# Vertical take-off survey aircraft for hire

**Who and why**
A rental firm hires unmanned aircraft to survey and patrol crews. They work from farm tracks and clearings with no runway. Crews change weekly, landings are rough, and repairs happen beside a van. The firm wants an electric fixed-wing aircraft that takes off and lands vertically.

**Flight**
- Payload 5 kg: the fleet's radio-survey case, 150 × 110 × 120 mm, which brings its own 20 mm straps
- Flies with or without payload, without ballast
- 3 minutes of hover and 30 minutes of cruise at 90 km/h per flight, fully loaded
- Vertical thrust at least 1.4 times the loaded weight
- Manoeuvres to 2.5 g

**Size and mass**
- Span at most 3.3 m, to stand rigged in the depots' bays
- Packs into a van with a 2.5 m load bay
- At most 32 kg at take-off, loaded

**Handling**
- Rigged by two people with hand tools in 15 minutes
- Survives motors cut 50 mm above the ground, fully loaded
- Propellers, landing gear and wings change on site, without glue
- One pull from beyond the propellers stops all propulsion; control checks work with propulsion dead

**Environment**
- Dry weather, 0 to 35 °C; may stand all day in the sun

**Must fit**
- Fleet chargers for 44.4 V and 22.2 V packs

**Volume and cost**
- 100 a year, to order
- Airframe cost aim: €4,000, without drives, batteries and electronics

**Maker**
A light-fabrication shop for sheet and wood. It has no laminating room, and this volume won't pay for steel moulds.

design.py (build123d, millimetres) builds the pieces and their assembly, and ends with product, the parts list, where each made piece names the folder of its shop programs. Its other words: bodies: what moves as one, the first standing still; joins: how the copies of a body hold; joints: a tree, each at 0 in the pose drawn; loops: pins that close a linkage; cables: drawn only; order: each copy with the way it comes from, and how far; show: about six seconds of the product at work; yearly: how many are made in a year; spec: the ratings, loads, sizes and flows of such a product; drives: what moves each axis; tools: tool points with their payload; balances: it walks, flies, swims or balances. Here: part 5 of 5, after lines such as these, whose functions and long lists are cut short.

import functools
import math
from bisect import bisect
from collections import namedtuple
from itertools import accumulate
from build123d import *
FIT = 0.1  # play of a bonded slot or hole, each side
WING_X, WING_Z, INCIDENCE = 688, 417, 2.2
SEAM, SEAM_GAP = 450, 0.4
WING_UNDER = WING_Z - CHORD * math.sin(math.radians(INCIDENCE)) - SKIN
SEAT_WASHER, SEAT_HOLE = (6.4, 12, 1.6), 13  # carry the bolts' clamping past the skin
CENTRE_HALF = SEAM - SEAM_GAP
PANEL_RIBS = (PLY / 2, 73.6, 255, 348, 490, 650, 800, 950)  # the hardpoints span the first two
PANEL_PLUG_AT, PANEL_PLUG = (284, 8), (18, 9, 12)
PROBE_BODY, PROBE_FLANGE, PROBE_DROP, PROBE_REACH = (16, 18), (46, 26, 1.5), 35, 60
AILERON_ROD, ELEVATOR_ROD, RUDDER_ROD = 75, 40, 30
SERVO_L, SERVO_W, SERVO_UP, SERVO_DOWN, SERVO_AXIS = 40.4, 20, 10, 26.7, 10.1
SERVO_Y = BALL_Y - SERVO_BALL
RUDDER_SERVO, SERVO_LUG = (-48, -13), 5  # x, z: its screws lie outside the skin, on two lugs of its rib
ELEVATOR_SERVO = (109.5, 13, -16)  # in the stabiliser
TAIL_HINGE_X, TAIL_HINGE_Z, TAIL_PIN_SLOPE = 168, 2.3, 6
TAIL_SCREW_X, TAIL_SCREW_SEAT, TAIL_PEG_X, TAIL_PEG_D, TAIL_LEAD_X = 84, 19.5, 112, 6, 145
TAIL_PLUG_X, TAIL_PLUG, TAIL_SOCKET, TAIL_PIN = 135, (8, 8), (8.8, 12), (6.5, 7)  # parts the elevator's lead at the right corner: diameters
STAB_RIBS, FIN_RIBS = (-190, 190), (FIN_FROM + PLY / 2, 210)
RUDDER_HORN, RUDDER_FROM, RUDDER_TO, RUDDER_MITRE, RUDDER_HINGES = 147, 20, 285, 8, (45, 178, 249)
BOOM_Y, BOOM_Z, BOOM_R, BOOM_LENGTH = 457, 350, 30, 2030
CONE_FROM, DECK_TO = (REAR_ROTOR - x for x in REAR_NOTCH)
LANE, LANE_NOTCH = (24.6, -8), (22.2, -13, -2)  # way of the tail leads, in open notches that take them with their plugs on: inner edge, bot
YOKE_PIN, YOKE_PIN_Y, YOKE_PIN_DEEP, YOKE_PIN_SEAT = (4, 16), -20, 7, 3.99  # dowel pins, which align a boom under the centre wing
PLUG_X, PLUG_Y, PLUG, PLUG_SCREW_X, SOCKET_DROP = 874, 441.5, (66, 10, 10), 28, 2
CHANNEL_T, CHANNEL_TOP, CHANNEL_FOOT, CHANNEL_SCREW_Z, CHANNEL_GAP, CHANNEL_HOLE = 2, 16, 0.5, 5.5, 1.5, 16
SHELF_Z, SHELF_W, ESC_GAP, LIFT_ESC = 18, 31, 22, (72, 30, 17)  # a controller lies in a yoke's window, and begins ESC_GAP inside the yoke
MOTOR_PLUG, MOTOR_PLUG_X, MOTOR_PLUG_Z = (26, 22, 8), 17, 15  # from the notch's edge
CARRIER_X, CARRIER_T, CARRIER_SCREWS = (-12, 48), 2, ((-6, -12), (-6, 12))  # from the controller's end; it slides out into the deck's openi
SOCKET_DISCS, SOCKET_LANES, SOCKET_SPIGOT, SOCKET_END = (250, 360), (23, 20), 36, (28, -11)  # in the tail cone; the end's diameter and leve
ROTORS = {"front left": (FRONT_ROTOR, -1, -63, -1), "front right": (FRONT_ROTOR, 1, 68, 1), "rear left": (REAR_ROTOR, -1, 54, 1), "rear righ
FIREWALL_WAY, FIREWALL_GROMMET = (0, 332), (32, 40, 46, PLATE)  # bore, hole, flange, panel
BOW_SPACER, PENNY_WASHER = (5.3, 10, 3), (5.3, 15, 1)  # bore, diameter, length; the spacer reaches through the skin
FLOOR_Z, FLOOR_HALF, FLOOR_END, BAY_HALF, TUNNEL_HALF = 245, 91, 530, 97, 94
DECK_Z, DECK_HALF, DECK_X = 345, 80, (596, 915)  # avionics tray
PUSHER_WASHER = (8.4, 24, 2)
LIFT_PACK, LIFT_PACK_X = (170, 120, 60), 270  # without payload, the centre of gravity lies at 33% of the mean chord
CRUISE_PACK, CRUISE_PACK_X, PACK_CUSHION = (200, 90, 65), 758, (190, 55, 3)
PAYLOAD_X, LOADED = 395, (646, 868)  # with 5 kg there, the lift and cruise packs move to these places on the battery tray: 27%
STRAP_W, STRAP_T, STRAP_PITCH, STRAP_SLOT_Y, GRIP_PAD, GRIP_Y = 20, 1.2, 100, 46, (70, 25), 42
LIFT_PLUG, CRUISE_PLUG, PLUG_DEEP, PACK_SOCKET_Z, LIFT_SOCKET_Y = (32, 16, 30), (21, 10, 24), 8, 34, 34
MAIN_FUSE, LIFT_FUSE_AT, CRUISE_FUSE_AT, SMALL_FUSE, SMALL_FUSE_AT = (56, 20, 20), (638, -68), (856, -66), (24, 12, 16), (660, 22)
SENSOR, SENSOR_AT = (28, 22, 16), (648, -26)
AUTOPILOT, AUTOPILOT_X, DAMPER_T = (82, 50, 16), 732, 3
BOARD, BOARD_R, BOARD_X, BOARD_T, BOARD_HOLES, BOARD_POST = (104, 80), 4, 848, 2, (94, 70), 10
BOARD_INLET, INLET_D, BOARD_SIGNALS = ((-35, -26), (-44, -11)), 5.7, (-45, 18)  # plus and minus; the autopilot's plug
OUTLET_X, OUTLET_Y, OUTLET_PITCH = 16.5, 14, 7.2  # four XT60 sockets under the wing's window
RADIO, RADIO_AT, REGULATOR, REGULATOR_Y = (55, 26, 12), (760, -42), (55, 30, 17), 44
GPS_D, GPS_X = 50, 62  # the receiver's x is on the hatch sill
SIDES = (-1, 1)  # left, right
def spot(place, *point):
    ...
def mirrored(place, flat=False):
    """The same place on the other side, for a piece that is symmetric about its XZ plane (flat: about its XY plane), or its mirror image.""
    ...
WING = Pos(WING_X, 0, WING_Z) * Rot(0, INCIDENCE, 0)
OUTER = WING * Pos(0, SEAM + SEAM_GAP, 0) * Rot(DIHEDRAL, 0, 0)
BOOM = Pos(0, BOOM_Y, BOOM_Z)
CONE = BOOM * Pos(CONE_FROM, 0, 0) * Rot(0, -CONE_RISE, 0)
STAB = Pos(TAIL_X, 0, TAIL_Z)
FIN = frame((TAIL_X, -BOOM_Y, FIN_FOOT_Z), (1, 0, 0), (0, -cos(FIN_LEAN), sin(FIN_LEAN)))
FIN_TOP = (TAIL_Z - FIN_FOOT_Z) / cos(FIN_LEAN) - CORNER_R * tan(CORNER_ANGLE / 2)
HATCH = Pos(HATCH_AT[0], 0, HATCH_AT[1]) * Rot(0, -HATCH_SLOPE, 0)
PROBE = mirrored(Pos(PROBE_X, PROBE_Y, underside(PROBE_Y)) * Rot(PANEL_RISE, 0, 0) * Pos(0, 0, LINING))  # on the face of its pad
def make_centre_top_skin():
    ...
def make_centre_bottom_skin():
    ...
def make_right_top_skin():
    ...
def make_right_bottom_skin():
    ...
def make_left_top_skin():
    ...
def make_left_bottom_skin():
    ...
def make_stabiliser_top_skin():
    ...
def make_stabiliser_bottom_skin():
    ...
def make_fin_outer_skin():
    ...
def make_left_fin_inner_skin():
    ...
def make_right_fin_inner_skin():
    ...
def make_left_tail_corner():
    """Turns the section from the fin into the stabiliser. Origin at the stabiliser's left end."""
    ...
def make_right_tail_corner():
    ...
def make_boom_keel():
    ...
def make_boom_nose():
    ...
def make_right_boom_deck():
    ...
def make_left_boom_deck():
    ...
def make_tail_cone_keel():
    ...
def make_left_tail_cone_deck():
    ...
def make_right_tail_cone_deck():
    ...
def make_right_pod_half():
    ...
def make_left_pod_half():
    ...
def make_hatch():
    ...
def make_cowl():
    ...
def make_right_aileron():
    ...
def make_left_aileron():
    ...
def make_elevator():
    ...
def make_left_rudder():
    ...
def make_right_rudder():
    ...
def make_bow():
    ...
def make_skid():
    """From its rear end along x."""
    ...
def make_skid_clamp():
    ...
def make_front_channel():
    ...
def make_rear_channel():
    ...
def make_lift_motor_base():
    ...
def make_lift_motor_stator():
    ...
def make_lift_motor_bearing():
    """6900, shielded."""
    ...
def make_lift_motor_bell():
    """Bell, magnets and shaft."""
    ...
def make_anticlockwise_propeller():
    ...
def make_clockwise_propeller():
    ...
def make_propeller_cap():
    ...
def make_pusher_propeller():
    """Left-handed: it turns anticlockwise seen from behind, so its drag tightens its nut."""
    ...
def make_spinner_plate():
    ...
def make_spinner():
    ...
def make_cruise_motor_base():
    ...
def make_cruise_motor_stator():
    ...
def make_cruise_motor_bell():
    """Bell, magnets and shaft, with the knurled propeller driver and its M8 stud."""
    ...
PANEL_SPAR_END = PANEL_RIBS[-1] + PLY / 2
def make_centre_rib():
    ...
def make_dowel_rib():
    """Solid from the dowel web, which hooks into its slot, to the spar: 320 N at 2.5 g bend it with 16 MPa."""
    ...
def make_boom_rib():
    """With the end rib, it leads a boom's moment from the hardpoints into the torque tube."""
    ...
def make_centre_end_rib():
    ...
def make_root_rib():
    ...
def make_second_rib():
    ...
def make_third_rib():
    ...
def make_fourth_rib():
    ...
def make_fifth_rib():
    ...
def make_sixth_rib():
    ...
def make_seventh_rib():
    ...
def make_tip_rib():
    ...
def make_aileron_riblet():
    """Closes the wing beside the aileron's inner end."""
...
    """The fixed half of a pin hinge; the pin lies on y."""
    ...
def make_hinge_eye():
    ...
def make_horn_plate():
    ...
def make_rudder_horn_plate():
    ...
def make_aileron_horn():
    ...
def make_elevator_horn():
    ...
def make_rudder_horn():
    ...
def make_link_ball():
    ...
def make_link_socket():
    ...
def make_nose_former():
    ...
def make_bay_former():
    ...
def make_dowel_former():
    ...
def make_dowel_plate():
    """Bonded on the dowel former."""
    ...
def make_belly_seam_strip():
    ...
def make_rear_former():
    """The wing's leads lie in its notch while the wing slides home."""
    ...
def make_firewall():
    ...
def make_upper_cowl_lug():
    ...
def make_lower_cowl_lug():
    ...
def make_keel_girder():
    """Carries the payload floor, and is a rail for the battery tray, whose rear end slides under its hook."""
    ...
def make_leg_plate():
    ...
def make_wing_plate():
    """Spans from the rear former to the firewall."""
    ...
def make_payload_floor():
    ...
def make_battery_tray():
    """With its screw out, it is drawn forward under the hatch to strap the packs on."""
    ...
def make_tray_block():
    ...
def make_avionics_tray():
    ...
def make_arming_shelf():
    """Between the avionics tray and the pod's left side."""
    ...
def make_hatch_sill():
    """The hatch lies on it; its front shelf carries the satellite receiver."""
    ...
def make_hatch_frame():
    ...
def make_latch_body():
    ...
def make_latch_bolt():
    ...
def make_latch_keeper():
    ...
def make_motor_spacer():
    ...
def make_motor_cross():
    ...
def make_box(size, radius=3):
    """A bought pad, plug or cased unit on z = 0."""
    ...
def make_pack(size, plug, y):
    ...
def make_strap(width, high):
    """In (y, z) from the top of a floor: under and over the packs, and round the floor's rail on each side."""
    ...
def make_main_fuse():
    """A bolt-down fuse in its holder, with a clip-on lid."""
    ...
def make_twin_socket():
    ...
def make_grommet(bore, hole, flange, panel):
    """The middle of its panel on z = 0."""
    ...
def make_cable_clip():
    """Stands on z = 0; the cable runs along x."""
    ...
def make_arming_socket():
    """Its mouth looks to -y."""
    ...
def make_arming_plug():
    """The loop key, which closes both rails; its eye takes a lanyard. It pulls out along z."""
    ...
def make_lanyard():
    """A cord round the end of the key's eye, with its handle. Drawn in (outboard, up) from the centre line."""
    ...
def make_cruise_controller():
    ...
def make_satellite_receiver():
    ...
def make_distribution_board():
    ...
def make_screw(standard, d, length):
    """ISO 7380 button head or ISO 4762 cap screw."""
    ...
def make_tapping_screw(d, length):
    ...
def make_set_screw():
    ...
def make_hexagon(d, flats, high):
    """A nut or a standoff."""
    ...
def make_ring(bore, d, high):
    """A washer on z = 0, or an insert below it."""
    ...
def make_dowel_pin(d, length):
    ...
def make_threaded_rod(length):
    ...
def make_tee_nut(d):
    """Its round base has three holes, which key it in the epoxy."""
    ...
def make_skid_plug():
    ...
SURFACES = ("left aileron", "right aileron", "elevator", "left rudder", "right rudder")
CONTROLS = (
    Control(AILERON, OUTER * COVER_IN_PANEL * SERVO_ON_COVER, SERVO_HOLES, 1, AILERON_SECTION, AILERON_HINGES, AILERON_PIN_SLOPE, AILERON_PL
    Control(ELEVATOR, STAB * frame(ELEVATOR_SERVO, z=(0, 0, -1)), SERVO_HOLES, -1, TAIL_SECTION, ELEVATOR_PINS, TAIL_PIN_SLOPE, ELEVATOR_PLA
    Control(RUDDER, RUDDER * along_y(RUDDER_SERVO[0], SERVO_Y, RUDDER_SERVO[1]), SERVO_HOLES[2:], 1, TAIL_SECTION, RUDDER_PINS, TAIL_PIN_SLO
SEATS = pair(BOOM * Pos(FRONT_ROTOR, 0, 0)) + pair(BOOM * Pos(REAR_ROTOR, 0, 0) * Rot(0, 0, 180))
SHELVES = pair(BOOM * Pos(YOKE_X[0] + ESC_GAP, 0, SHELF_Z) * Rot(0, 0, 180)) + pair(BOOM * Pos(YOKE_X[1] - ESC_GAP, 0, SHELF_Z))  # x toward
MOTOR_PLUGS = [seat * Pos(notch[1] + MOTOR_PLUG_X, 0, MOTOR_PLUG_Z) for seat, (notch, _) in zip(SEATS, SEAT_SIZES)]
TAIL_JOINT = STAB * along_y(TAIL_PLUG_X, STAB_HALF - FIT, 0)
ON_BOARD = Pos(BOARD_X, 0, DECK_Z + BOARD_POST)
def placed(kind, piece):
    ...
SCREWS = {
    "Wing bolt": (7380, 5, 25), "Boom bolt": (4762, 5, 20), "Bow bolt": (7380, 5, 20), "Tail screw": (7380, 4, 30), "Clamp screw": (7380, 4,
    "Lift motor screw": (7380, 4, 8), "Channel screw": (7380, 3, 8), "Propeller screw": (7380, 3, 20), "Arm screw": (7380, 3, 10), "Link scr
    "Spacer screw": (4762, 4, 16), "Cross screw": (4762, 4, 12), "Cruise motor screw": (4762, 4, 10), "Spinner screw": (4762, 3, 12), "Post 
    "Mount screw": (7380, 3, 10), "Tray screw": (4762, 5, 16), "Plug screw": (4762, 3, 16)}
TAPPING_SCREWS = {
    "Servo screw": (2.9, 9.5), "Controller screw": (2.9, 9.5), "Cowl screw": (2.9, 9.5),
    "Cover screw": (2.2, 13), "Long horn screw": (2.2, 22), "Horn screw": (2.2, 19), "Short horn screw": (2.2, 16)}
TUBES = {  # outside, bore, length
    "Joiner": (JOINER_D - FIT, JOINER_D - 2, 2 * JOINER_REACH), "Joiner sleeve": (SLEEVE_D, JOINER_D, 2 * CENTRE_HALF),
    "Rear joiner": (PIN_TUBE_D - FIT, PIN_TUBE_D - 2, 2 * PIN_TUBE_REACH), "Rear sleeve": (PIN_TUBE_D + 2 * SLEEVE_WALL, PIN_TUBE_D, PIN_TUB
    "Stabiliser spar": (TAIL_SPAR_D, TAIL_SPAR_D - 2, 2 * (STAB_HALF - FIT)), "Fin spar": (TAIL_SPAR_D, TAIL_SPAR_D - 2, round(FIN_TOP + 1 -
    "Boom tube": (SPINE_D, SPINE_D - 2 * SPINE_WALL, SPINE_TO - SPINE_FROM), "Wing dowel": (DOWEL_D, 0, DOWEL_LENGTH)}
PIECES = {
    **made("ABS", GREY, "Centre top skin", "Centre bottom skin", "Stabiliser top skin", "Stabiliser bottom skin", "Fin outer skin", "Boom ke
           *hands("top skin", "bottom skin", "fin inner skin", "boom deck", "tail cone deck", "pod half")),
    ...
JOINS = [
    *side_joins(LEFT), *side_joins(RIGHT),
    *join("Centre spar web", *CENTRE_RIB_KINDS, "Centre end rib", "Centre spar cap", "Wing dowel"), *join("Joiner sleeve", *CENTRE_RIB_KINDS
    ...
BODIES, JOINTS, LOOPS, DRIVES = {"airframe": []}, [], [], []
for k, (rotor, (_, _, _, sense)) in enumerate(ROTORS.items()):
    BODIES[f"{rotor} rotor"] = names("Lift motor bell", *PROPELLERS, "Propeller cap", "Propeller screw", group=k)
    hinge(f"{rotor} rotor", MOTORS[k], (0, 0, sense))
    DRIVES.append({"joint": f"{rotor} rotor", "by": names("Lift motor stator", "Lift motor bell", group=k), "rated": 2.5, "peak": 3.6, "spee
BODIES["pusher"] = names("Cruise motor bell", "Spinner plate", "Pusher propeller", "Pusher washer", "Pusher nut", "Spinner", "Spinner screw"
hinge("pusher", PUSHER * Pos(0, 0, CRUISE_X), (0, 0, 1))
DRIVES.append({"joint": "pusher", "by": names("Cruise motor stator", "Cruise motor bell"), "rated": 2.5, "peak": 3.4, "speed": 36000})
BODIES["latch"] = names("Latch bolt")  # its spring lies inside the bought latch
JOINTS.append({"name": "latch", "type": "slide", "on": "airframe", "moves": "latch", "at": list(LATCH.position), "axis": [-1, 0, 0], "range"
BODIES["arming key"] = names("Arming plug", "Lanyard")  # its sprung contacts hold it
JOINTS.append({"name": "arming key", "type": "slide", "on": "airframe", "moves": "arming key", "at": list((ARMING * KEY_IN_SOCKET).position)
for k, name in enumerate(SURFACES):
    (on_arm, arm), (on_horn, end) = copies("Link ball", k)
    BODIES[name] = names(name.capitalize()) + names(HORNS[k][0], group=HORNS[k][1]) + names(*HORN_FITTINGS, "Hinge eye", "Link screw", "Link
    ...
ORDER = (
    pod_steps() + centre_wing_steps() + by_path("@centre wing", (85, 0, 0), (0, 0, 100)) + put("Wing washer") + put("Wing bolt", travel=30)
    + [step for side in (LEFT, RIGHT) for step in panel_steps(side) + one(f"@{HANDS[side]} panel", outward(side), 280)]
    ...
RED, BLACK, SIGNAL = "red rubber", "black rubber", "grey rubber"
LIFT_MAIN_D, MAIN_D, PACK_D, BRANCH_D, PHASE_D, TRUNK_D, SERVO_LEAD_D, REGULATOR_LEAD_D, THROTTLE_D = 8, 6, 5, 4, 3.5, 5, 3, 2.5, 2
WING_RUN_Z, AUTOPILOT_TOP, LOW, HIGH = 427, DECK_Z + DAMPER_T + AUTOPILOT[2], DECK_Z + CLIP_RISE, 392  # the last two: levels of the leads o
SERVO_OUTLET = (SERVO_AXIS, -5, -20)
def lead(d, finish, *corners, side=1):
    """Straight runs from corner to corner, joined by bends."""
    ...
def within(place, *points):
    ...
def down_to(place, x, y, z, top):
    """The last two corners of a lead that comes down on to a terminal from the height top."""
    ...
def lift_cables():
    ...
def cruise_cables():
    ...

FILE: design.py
def avionics_cables():
    top, receiver = Pos(AUTOPILOT_X, 0, AUTOPILOT_TOP), within(HATCH, (GPS_X + GPS_D / 2, 0, 6), (GPS_X + 48, 0, 6))

    def hop(d, finish, start, *end):
        """From the top of a unit to the top of the autopilot."""
        return lead(d, finish, start, (*start[:2], 377), *down_to(top, *end, 0, 377))

    from_regulator = ((-14, PHASE_D, RED), (-8, PHASE_D, BLACK), (8, SERVO_LEAD_D, SIGNAL))
    return [
        *[hop(d, finish, (AUTOPILOT_X + x, REGULATOR_Y, DECK_Z + REGULATOR[2]), x, 18) for x, d, finish in from_regulator],
        hop(3, SIGNAL, (AUTOPILOT_X + 12, RADIO_AT[1], DECK_Z + RADIO[2]), 12, -18), hop(3, SIGNAL, (SENSOR_AT[0] + 8, SENSOR_AT[1] + 6, DECK_Z + SENSOR[2]), -30, -14),
        hop(3, SIGNAL, tuple(spot(ON_BOARD, *BOARD_SIGNALS, BOARD_T)), 33, 18),
        lead(3, SIGNAL, *receiver, (310, 90, 322), (530, 90, 322), (590, 50, 359), (625, 0, 365), (660, 0, LOW + 5), (AUTOPILOT_X - AUTOPILOT[0] / 2, 0, LOW + 5))]


def wing_cables(side):
    """Drawn for the right wing; the probe's lead runs in the left one."""
    (x, z), servo = PANEL_PLUG_AT, CONTROLS[0].servo

    def to_socket(x):
        return (x, PLUG_Y, WING_RUN_Z), (x, PLUG_Y, WING_UNDER - SOCKET_DROP + PLUG[2])

    def from_autopilot(start, level, lane):
        return (start, 4, AUTOPILOT_TOP), (start, 4, level), (PLUG_X + lane, 4, level), (PLUG_X + lane, 4, WING_RUN_Z)

    def to_panel(start, level, lane, y, pin):
        across = within(WING, (x + pin, y + 18, z), (x + pin, CENTRE_HALF - PANEL_PLUG[2], z))
        return lead(SERVO_LEAD_D, SIGNAL, *from_autopilot(start, level, lane), (PLUG_X + lane, y - 20, WING_RUN_Z), (PLUG_X + lane + 45, y, WING_RUN_Z + 6), *across, side=side)

    def from_panel(pin):
        return *within(WING, (x + pin, SEAM + PANEL_PLUG[2], z), (x + pin, SEAM + 30, z)), spot(OUTER, x - 4 + pin, PANEL_RIBS[1] + 12, z)

    cables = [lead(BRANCH_D, finish, (PLUG_X + at, OUTLET_Y, DECK_Z + BOARD_POST + BOARD_T), (PLUG_X + at, OUTLET_Y, WING_RUN_Z), *to_socket(PLUG_X + at), side=side) for at, finish in zip(POWER_POLES, (BLACK, RED) * 2)]
    cables += [
        lead(TRUNK_D, SIGNAL, *from_autopilot(765, 384, 0), *to_socket(PLUG_X), side=side), to_panel(755, 391, -6.5, 338, 1.8),
        lead(SERVO_LEAD_D, SIGNAL, *from_panel(1.8), *within(OUTER, (250, 240, 9), (235, 360, 9)), *within(servo, Vector(SERVO_OUTLET) + (30, 0, 0), SERVO_OUTLET), side=side)]
    if side < 0:
        end = spot(mirrored(PROBE), -PROBE_BODY[0] / 2, 0, PROBE_BODY[1] - 4)
        cables += [
            to_panel(749, 396, 6.5, 330, -1.8),
            lead(SERVO_LEAD_D, SIGNAL, *from_panel(-1.8), *within(OUTER, (215, 270, 10), (134, 330, 12)), (WING_X + 134, end.Y, end.Z + 2), end, side=side)]
    return cables

def boom_cables(side):
    """Drawn for the right boom; the elevator's lead runs in that one."""
    y, under = PLUG_Y - BOOM_Y, WING_UNDER - SOCKET_DROP - PLUG[2] - BOOM_Z
    cables, middle = [], CARRIER_T + LIFT_ESC[2] / 2
    for aft, shelf, seat, plug, poles in zip(SIDES, SHELVES[1::2], SEATS[1::2], MOTOR_PLUGS[1::2], (POWER_POLES[:2], POWER_POLES[:1:-1])):
        for x, d, finish, level, lane in zip((*poles, aft * 6), (BRANCH_D, BRANCH_D, THROTTLE_D), (*(BLACK, RED)[::-aft], SIGNAL), (26, 26, 33), (-9, 3, 12)):
            cables.append(lead(d, finish, *within(BOOM, (PLUG_X + x, y, under), (PLUG_X + x, y, level), (shelf.position.X, lane, level)), side=side))
        for v in (-5, 0, 5):
            down = within(shelf, (LIFT_ESC[0], -v, middle), (LIFT_ESC[0] + 15, -v, middle), (LIFT_ESC[0] + 60, -v, MOTOR_PLUG_Z + MOTOR_PLUG[2] / 2 - SHELF_Z))
            cables += [
                lead(PHASE_D, BLACK, *down, spot(plug, MOTOR_PLUG[0] / 2, v, MOTOR_PLUG[2] / 2), side=side),
                lead(PHASE_D, BLACK, spot(plug, -MOTOR_PLUG[0] / 2, v, MOTOR_PLUG[2] / 2), spot(seat, math.sqrt(40**2 - v**2), v, CHANNEL_TOP + 4), side=side)]

    def into_fin(x, rise, fin_x):
        lane = LANE[1] + rise
        return (*within(BOOM, (PLUG_X + x, y, under), (PLUG_X + x, -LANE[0], lane), (CONE_FROM + 20, -LANE[0], lane)),
                *within(CONE, (SOCKET_DISCS[0], -SOCKET_LANES[0], lane), (SOCKET_DISCS[1] + 10, -SOCKET_LANES[1], lane)), *in_fin((119, -16 + rise, 0), (fin_x, -16 + rise, 0)))

    def in_fin(*points):
        return [Vector(p.X, -p.Y, p.Z) for p in within(FIN, *points)]

    outlet = RUDDER_HORN + SERVO_Y + SERVO_OUTLET[2]
    cables.append(lead(SERVO_LEAD_D, SIGNAL, *into_fin(1.6, 1.7, 141), *in_fin((141, outlet, -3.5), (TAIL_HINGE_X + RUDDER_SERVO[0] + SERVO_AXIS, outlet, -3.5)), side=side))
    if side > 0:
        over = in_fin((TAIL_LEAD_X + 2, FIN_RIBS[1] + 10, 0), (TAIL_PLUG_X, FIN_TOP - 20, 0), (TAIL_PLUG_X, FIN_TOP, 0))
        cables += [
            lead(SERVO_LEAD_D, SIGNAL, *into_fin(-1.6, -1.7, TAIL_LEAD_X + 2), *over, spot(TAIL_JOINT, 0, TAIL_PLUG[0] / 2, TAIL_PLUG[1] - 2)),
            lead(SERVO_LEAD_D, SIGNAL, spot(TAIL_JOINT, 0, 0, -TAIL_SOCKET[1]), *within(STAB, (TAIL_PLUG_X, ELEVATOR_SERVO[1], 0), (ELEVATOR_SERVO[0] + SERVO_AXIS, ELEVATOR_SERVO[1], 0)))]
    return cables


CABLES = lift_cables() + cruise_cables() + avionics_cables() + [cable for side in SIDES for cable in wing_cables(side) + boom_cables(side)]


if __name__ == "__main__":
    assembly = Compound(children=[
        *placed("Centre spar web", make_centre_spar_web()),  # Centre spar web
        *placed("Centre rib", make_centre_rib()),  # Centre rib
        *placed("Dowel rib", make_dowel_rib()),  # Dowel rib
        *placed("Boom rib", make_boom_rib()),  # Boom rib
        *placed("Centre nose strip", make_centre_nose_strip()),  # Centre nose strip
        *placed("Centre end rib", make_centre_end_rib()),  # Centre end rib
        *placed("Centre spar cap", make_spar_cap(2 * CENTRE_HALF)),  # Centre spar cap
        *placed("Centre rear spar", make_centre_rear_spar()),  # Centre rear spar
        *placed("Dowel web", make_dowel_web()),  # Dowel web
        *placed("Wing dowel", make_tube(*TUBES["Wing dowel"])),  # Wing dowel
        *placed("Joiner sleeve", make_tube(*TUBES["Joiner sleeve"])),  # Joiner sleeve
        *placed("Rear sleeve", make_tube(*TUBES["Rear sleeve"])),  # Rear sleeve
        *placed("Bolt block", make_bolt_block()),  # Bolt block
        *placed("Hardpoint", make_hardpoint()),  # Hardpoint
        *placed("Hardpoint nut", make_tee_nut(5)),  # Hardpoint nut
        *placed("Seat washer", make_ring(*SEAT_WASHER)),  # Seat washer
        *placed("Boom socket", make_boom_socket()),  # Boom socket
        *placed("Panel socket", make_panel_socket()),  # Panel socket
        *placed("Centre top skin", make_centre_top_skin()),  # Centre top skin
        *placed("Centre bottom skin", make_centre_bottom_skin()),  # Centre bottom skin
        *placed("Wing washer", make_ring(*PENNY_WASHER)),  # Wing washer
        *placed("Wing bolt", make_screw(*SCREWS["Wing bolt"])),  # Wing bolt
        *placed("Panel spar web", make_panel_spar_web()),  # Panel spar web
        *placed("Root rib", make_root_rib()),  # Root rib
        *placed("Second rib", make_second_rib()),  # Second rib
        *placed("Third rib", make_third_rib()),  # Third rib
        *placed("Fourth rib", make_fourth_rib()),  # Fourth rib
        *placed("Fifth rib", make_fifth_rib()),  # Fifth rib
        *placed("Sixth rib", make_sixth_rib()),  # Sixth rib
        *placed("Seventh rib", make_seventh_rib()),  # Seventh rib
        *placed("Tip rib", make_tip_rib()),  # Tip rib
        *placed("Aileron riblet", make_aileron_riblet()),  # Aileron riblet
        *placed("Panel spar cap", make_spar_cap(PANEL_SPAR_END - FIT)),  # Panel spar cap
        *placed("Joiner", make_tube(*TUBES["Joiner"])),  # Joiner
        *placed("Rear joiner", make_tube(*TUBES["Rear joiner"])),  # Rear joiner
        *placed("Joiner saddle", make_joiner_saddle()),  # Joiner saddle
        *placed("Panel nose strip", make_panel_nose_strip()),  # Panel nose strip
        *placed("Probe pad", make_probe_pad()),  # Probe pad
        *placed("Air-speed probe", make_air_speed_probe()),  # Air-speed probe
        *placed("Panel plug", make_panel_plug()),  # Panel plug
        *placed("Servo frame", make_servo_frame()),  # Servo frame
        *placed("Cover screw", make_tapping_screw(*TAPPING_SCREWS["Cover screw"])),  # Cover screw
        *placed("Left aileron spar", make_left_aileron_spar()),  # Left aileron spar
        *placed("Right aileron spar", make_right_aileron_spar()),  # Right aileron spar
        *placed("Left tip cap", make_left_tip_cap()),  # Left tip cap
        *placed("Right tip cap", make_right_tip_cap()),  # Right tip cap
        *placed("Left top skin", make_left_top_skin()),  # Left top skin
        *placed("Right top skin", make_right_top_skin()),  # Right top skin
        *placed("Left bottom skin", make_left_bottom_skin()),  # Left bottom skin
        *placed("Right bottom skin", make_right_bottom_skin()),  # Right bottom skin
        *placed("Left servo cover", make_left_servo_cover()),  # Left servo cover
        *placed("Right servo cover", make_right_servo_cover()),  # Right servo cover
        *placed("Left aileron", make_left_aileron()),  # Left aileron
        *placed("Right aileron", make_right_aileron()),  # Right aileron
        *placed("Stabiliser spar", make_tube(*TUBES["Stabiliser spar"])),  # Stabiliser spar
        *placed("Fin spar", make_tube(*TUBES["Fin spar"])),  # Fin spar
        *placed("Tail rib", make_tail_rib()),  # Tail rib
        *placed("Stabiliser end rib", make_stabiliser_end_rib()),  # Stabiliser end rib
        *placed("Tail nut", make_tee_nut(4)),  # Tail nut
        *placed("Tail screw", make_screw(*SCREWS["Tail screw"])),  # Tail screw
        *placed("Fin servo rib", make_fin_servo_rib()),  # Fin servo rib
        *placed("Elevator servo seat", make_elevator_servo_seat()),  # Elevator servo seat
        *placed("Elevator spar", make_elevator_spar()),  # Elevator spar
        *placed("Stabiliser nose strip", make_stabiliser_nose_strip()),  # Stabiliser nose strip
        *placed("Fin nose strip", make_fin_nose_strip()),  # Fin nose strip
        *placed("Tail socket", make_tail_socket()),  # Tail socket
        *placed("Tail plug", make_tail_plug()),  # Tail plug
        *placed("Stabiliser top skin", make_stabiliser_top_skin()),  # Stabiliser top skin
        *placed("Stabiliser bottom skin", make_stabiliser_bottom_skin()),  # Stabiliser bottom skin
        *placed("Elevator", make_elevator()),  # Elevator
        *placed("Fin outer skin", make_fin_outer_skin()),  # Fin outer skin
        *placed("Left fin inner skin", make_left_fin_inner_skin()),  # Left fin inner skin
        *placed("Right fin inner skin", make_right_fin_inner_skin()),  # Right fin inner skin
        *placed("Left rudder spar", make_left_rudder_spar()),  # Left rudder spar
        *placed("Right rudder spar", make_right_rudder_spar()),  # Right rudder spar
        *placed("Left rudder", make_left_rudder()),  # Left rudder
        *placed("Right rudder", make_right_rudder()),  # Right rudder
        *placed("Left tail corner", make_left_tail_corner()),  # Left tail corner
        *placed("Right tail corner", make_right_tail_corner()),  # Right tail corner
        *placed("Servo case", make_servo_case()),  # Servo case
        *placed("Servo output", make_servo_output()),  # Servo output
        *placed("Servo screw", make_tapping_screw(*TAPPING_SCREWS["Servo screw"])),  # Servo screw
        *placed("Hinge fork", make_hinge_fork()),  # Hinge fork
        *placed("Hinge eye", make_hinge_eye()),  # Hinge eye
        *placed("Aileron horn", make_aileron_horn()),  # Aileron horn
        *placed("Elevator horn", make_elevator_horn()),  # Elevator horn
        *placed("Rudder horn", make_rudder_horn()),  # Rudder horn
        *placed("Horn plate", make_horn_plate()),  # Horn plate
        *placed("Rudder horn plate", make_rudder_horn_plate()),  # Rudder horn plate
        *placed("Long horn screw", make_tapping_screw(*TAPPING_SCREWS["Long horn screw"])),  # Long horn screw
        *placed("Horn screw", make_tapping_screw(*TAPPING_SCREWS["Horn screw"])),  # Horn screw
        *placed("Short horn screw", make_tapping_screw(*TAPPING_SCREWS["Short horn screw"])),  # Short horn screw
        *placed("Link ball", make_link_ball()),  # Link ball
        *placed("Link socket", make_link_socket()),  # Link socket
        *placed("Aileron pushrod", make_threaded_rod(AILERON_ROD)),  # Aileron pushrod
        *placed("Elevator pushrod", make_threaded_rod(ELEVATOR_ROD)),  # Elevator pushrod
        *placed("Rudder pushrod", make_threaded_rod(RUDDER_ROD)),  # Rudder pushrod
        *placed("Lock nut", make_hexagon(3, 5.5, 2.4)),  # Lock nut
        *placed("Arm screw", make_screw(*SCREWS["Arm screw"])),  # Arm screw
        *placed("Link screw", make_screw(*SCREWS["Link screw"])),  # Link screw
        *placed("Link nut", make_hexagon(3, 5.5, 4)),  # Link nut
        *placed("Boom keel", make_boom_keel()),  # Boom keel
        *placed("Boom nose", make_boom_nose()),  # Boom nose
        *placed("Tail cone keel", make_tail_cone_keel()),  # Tail cone keel
        *placed("Left boom deck", make_left_boom_deck()),  # Left boom deck
        *placed("Right boom deck", make_right_boom_deck()),  # Right boom deck
        *placed("Left tail cone deck", make_left_tail_cone_deck()),  # Left tail cone deck
        *placed("Right tail cone deck", make_right_tail_cone_deck()),  # Right tail cone deck
        *placed("Left fin socket", make_left_fin_socket()),  # Left fin socket
        *placed("Right fin socket", make_right_fin_socket()),  # Right fin socket
        *placed("Boom tube", make_tube(*TUBES["Boom tube"])),  # Boom tube
        *placed("Boom former", make_boom_former()),  # Boom former
        *placed("Yoke", make_yoke()),  # Yoke
        *placed("Boom bolt", make_screw(*SCREWS["Boom bolt"])),  # Boom bolt
        *placed("Boom plug", make_boom_plug()),  # Boom plug
        *placed("Plug screw", make_screw(*SCREWS["Plug screw"])),  # Plug screw
        *placed("Yoke pin", make_dowel_pin(*YOKE_PIN)),  # Yoke pin
        *placed("Motor plug", make_box(MOTOR_PLUG, 2)),  # Motor plug
        *placed("Boom seam strip", make_boom_seam_strip()),  # Boom seam strip
        *placed("Controller seat", make_controller_seat()),  # Controller seat
        *placed("Front motor block", make_front_motor_block()),  # Front motor block
        *placed("Rear motor block", make_rear_motor_block()),  # Rear motor block
        *placed("Front channel", make_front_channel()),  # Front channel
        *placed("Rear channel", make_rear_channel()),  # Rear channel
        *placed("Channel insert", make_ring(3, 4, -6)),  # Channel insert
        *placed("Channel screw", make_screw(*SCREWS["Channel screw"])),  # Channel screw
        *placed("Controller carrier", make_controller_carrier()),  # Controller carrier
        *placed("Lift controller", make_lift_controller()),  # Lift controller
        *placed("Controller screw", make_tapping_screw(*TAPPING_SCREWS["Controller screw"])),  # Controller screw
        *placed("Lift motor base", make_lift_motor_base()),  # Lift motor base
        *placed("Lift motor stator", make_lift_motor_stator()),  # Lift motor stator
        *placed("Lift motor bearing", make_lift_motor_bearing()),  # Lift motor bearing
        *placed("Lift motor bell", make_lift_motor_bell()),  # Lift motor bell
        *placed("Lift motor screw", make_screw(*SCREWS["Lift motor screw"])),  # Lift motor screw
        *placed("Anticlockwise propeller", make_anticlockwise_propeller()),  # Anticlockwise propeller
        *placed("Clockwise propeller", make_clockwise_propeller()),  # Clockwise propeller
        *placed("Propeller cap", make_propeller_cap()),  # Propeller cap
        *placed("Propeller screw", make_screw(*SCREWS["Propeller screw"])),  # Propeller screw
        *placed("Keel girder", make_keel_girder()),  # Keel girder
        *placed("Nose former", make_nose_former()),  # Nose former
        *placed("Bay former", make_bay_former()),  # Bay former
        *placed("Dowel former", make_dowel_former()),  # Dowel former
        *placed("Dowel plate", make_dowel_plate()),  # Dowel plate
        *placed("Belly seam strip", make_belly_seam_strip()),  # Belly seam strip
        *placed("Arming shelf", make_arming_shelf()),  # Arming shelf
        *placed("Rear former", make_rear_former()),  # Rear former
        *placed("Firewall", make_firewall()),  # Firewall
        *placed("Leg plate", make_leg_plate()),  # Leg plate
        *placed("Leg nut", make_tee_nut(5)),  # Leg nut
        *placed("Leg washer", make_ring(*PENNY_WASHER)),  # Leg washer
        *placed("Wing plate", make_wing_plate()),  # Wing plate
        *placed("Seat nut", make_tee_nut(5)),  # Seat nut
        *placed("Payload floor", make_payload_floor()),  # Payload floor
        *placed("Battery tray", make_battery_tray()),  # Battery tray
        *placed("Tray block", make_tray_block()),  # Tray block
        *placed("Tray nut", make_tee_nut(5)),  # Tray nut
        *placed("Tray washer", make_ring(*PENNY_WASHER)),  # Tray washer
        *placed("Tray screw", make_screw(*SCREWS["Tray screw"])),  # Tray screw
        *placed("Avionics tray", make_avionics_tray()),  # Avionics tray
        *placed("Hatch sill", make_hatch_sill()),  # Hatch sill
        *placed("Left pod half", make_left_pod_half()),  # Left pod half
        *placed("Right pod half", make_right_pod_half()),  # Right pod half
        *placed("Hatch", make_hatch()),  # Hatch
        *placed("Hatch frame", make_hatch_frame()),  # Hatch frame
        *placed("Latch body", make_latch_body()),  # Latch body
        *placed("Latch bolt", make_latch_bolt()),  # Latch bolt
        *placed("Latch keeper", make_latch_keeper()),  # Latch keeper
        *placed("Upper cowl lug", make_upper_cowl_lug()),  # Upper cowl lug
        *placed("Lower cowl lug", make_lower_cowl_lug()),  # Lower cowl lug
        *placed("Cowl", make_cowl()),  # Cowl
        *placed("Cowl screw", make_tapping_screw(*TAPPING_SCREWS["Cowl screw"])),  # Cowl screw
        *placed("Motor spacer", make_motor_spacer()),  # Motor spacer
        *placed("Spacer washer", make_ring(4.3, 12, 1)),  # Spacer washer
        *placed("Spacer screw", make_screw(*SCREWS["Spacer screw"])),  # Spacer screw
        *placed("Motor cross", make_motor_cross()),  # Motor cross
        *placed("Cross screw", make_screw(*SCREWS["Cross screw"])),  # Cross screw
        *placed("Cruise motor screw", make_screw(*SCREWS["Cruise motor screw"])),  # Cruise motor screw
        *placed("Cruise motor base", make_cruise_motor_base()),  # Cruise motor base
        *placed("Cruise motor stator", make_cruise_motor_stator()),  # Cruise motor stator
        *placed("Cruise motor bell", make_cruise_motor_bell()),  # Cruise motor bell
        *placed("Cruise controller", make_cruise_controller()),  # Cruise controller
        *placed("Spinner plate", make_spinner_plate()),  # Spinner plate
        *placed("Pusher propeller", make_pusher_propeller()),  # Pusher propeller
        *placed("Pusher washer", make_ring(*PUSHER_WASHER)),  # Pusher washer
        *placed("Pusher nut", make_hexagon(8, 13, 9.2)),  # Pusher nut
        *placed("Spinner", make_spinner()),  # Spinner
        *placed("Spinner screw", make_screw(*SCREWS["Spinner screw"])),  # Spinner screw
        *placed("Bow", make_bow()),  # Bow
        *placed("Bow spacer", make_ring(*BOW_SPACER)),  # Bow spacer
        *placed("Bow bolt", make_screw(*SCREWS["Bow bolt"])),  # Bow bolt
        *placed("Skid", make_skid()),  # Skid
        *placed("Skid plug", make_skid_plug()),  # Skid plug
        *placed("Skid clamp", make_skid_clamp()),  # Skid clamp
        *placed("Clamp screw", make_screw(*SCREWS["Clamp screw"])),  # Clamp screw
        *placed("Clamp nut", make_hexagon(4, 7, 5)),  # Clamp nut
        *placed("Set screw", make_set_screw()),  # Set screw
        *placed("Lift pack", make_pack(LIFT_PACK, LIFT_PLUG, LIFT_SOCKET_Y)),  # Lift pack
        *placed("Cruise pack", make_box(CRUISE_PACK)),  # Cruise pack
        *placed("Pack cushion", make_box(PACK_CUSHION)),  # Pack cushion
        *placed("Lift plug", make_box(LIFT_PLUG, 2)),  # Lift plug
        *placed("Cruise plug", make_box(CRUISE_PLUG, 2)),  # Cruise plug
        *placed("Grip pad", make_box((*GRIP_PAD, STRAP_T))),  # Grip pad
        *placed("Lift strap", make_strap(*LIFT_PACK[1:])),  # Lift strap
        *placed("Cruise strap", make_strap(2 * CRUISE_PACK[1] + PACK_CUSHION[2], CRUISE_PACK[2])),  # Cruise strap
        *placed("Arming plug", make_arming_plug()),  # Arming plug
        *placed("Arming socket", make_arming_socket()),  # Arming socket
        *placed("Lanyard", make_lanyard()),  # Lanyard
        *placed("Twin socket", make_twin_socket()),  # Twin socket
        *placed("Cruise sensor", make_box(SENSOR)),  # Cruise sensor
        *placed("Lift fuse", make_main_fuse()),  # Lift fuse
        *placed("Cruise fuse", make_main_fuse()),  # Cruise fuse
        *placed("Regulator fuse", make_box(SMALL_FUSE)),  # Regulator fuse
        *placed("Mount screw", make_screw(*SCREWS["Mount screw"])),  # Mount screw
        *placed("Mount nut", make_hexagon(3, 5.5, 4)),  # Mount nut
        *placed("Firewall grommet", make_grommet(*FIREWALL_GROMMET)),  # Firewall grommet
        *placed("Cable clip", make_cable_clip()),  # Cable clip
        *placed("Lanyard clip", make_cable_clip()),  # Lanyard clip
        *placed("Damper pad", make_box((*AUTOPILOT[:2], DAMPER_T))),  # Damper pad
        *placed("Autopilot", make_box(AUTOPILOT, 6)),  # Autopilot
        *placed("Radio", make_box(RADIO)),  # Radio
        *placed("Regulator", make_box(REGULATOR)),  # Regulator
        *placed("Satellite receiver", make_satellite_receiver()),  # Satellite receiver
        *placed("Board post", make_hexagon(3, 5.5, BOARD_POST)),  # Board post
        *placed("Post screw", make_screw(*SCREWS["Post screw"])),  # Post screw
        *placed("Distribution board", make_distribution_board()),  # Distribution board
        *placed("Board screw", make_screw(*SCREWS["Board screw"])),  # Board screw
    ])

product = {
    "name": "Twin-boom VTOL quadplane, 2930 mm span",
    "yearly": 100,
    "balances": True,
    "pieces": PIECES,
    "bodies": BODIES,
    "joins": JOINS,
    "joints": JOINTS,
    "loops": LOOPS,
    "drives": DRIVES,
    "tools": [{"on": "Payload floor-1", "at": [PAYLOAD_X, 0, FLOOR_Z], "payload_kg": 5}],
    # Lift rail: lift pack, 44.4 V, 115 A in hover, 240 A peak; 6 AWG from its plug through a 150 A fuse, which bears the peak for a minute, the arming key and the distribution board's current sensor.
    #   From each XT60 socket a 12 AWG pair through the centre wing and the boom's plug to an 80 A controller; three phases on through a plug to its motor (60 A peak, sensorless).
    # Cruise rail: two packs in parallel, 22.2 V, 98 A peak; 10 AWG to the twin socket, then 8 AWG through the volt and amp sensor, the arming key and a 100 A fuse to the 100 A controller;
    #   three phases to the pusher's motor. The autopilot limits this current, and turns home and lands on the lift rotors before the packs run down.
    # Servo rail: regulator on the twin socket, ahead of the key and behind a 7.5 A fuse, 6 V, 20 A for five servos' 13 A; a 14 AWG pair to the autopilot's servo rail.
    #   Aileron servos: a three-core 22 AWG lead through the panel's plug. Rudder and elevator servos, and the four throttle signals: a ten-core trunk to each boom's plug,
    #   with a 20 AWG pair for the servos, then a 22 AWG lead to each; the elevator's has a plug at the stabiliser's end.
    # Avionics rail: regulator, 5 V, 3 A for a load of 0.8 A, backed by the board's 5 V, 1.5 A from the lift pack. Radio, satellite receiver, air-speed probe with compass,
    #   both rails' volts and amps, and the cruise throttle each have a lead to the autopilot.
    # Stop: one key in the pod's outside cuts all five motors; a lanyard on its eye pulls it from beyond the rotors. With the key out, avionics and servos run for the checks.
    #   The transmitter has a motor stop too. There are no brakes, encoders or fans.
    # Each grey lead is one cable of several cores, plus and minus among them
    # Servos and lift controllers plug into their leads. These, the wing's leads and those at the booms' and the tail's plugs have 120 to 200 of slack folded beside the plug; they are drawn whole and taut
    "cables": CABLES,
    "order": ORDER,
    "show": [
        {"move": {"left aileron": 28, "right aileron": -22, "elevator": -25, "left rudder": 25, "right rudder": -25}, "seconds": 0.8},
        {"move": {"left aileron": -22, "right aileron": 28, "elevator": 25, "left rudder": -25, "right rudder": 25}, "seconds": 1.2},
        {"move": {name: 0 for name in SURFACES} | {f"{rotor} rotor": 1440 for rotor in ROTORS}, "seconds": 2, "steady": True},
        {"move": {f"{rotor} rotor": 2880 for rotor in ROTORS} | {"pusher": 1080}, "seconds": 1.5, "steady": True},
        {"move": {"pusher": 2880, "elevator": -12}, "seconds": 1.5, "steady": True},
    ],
    "spec": {"size": [BOOM_LENGTH, 2930, None], "grams": 20500, "volts": 44.4,
             "loads": [{"on": "Front channel-1", "newtons": 112, "way": [0, 0, 1]}, {"on": "Payload floor-1", "newtons": 125, "way": [0, 0, -1]}]},  # a rotor's full thrust; the payload at 2.5 g
}
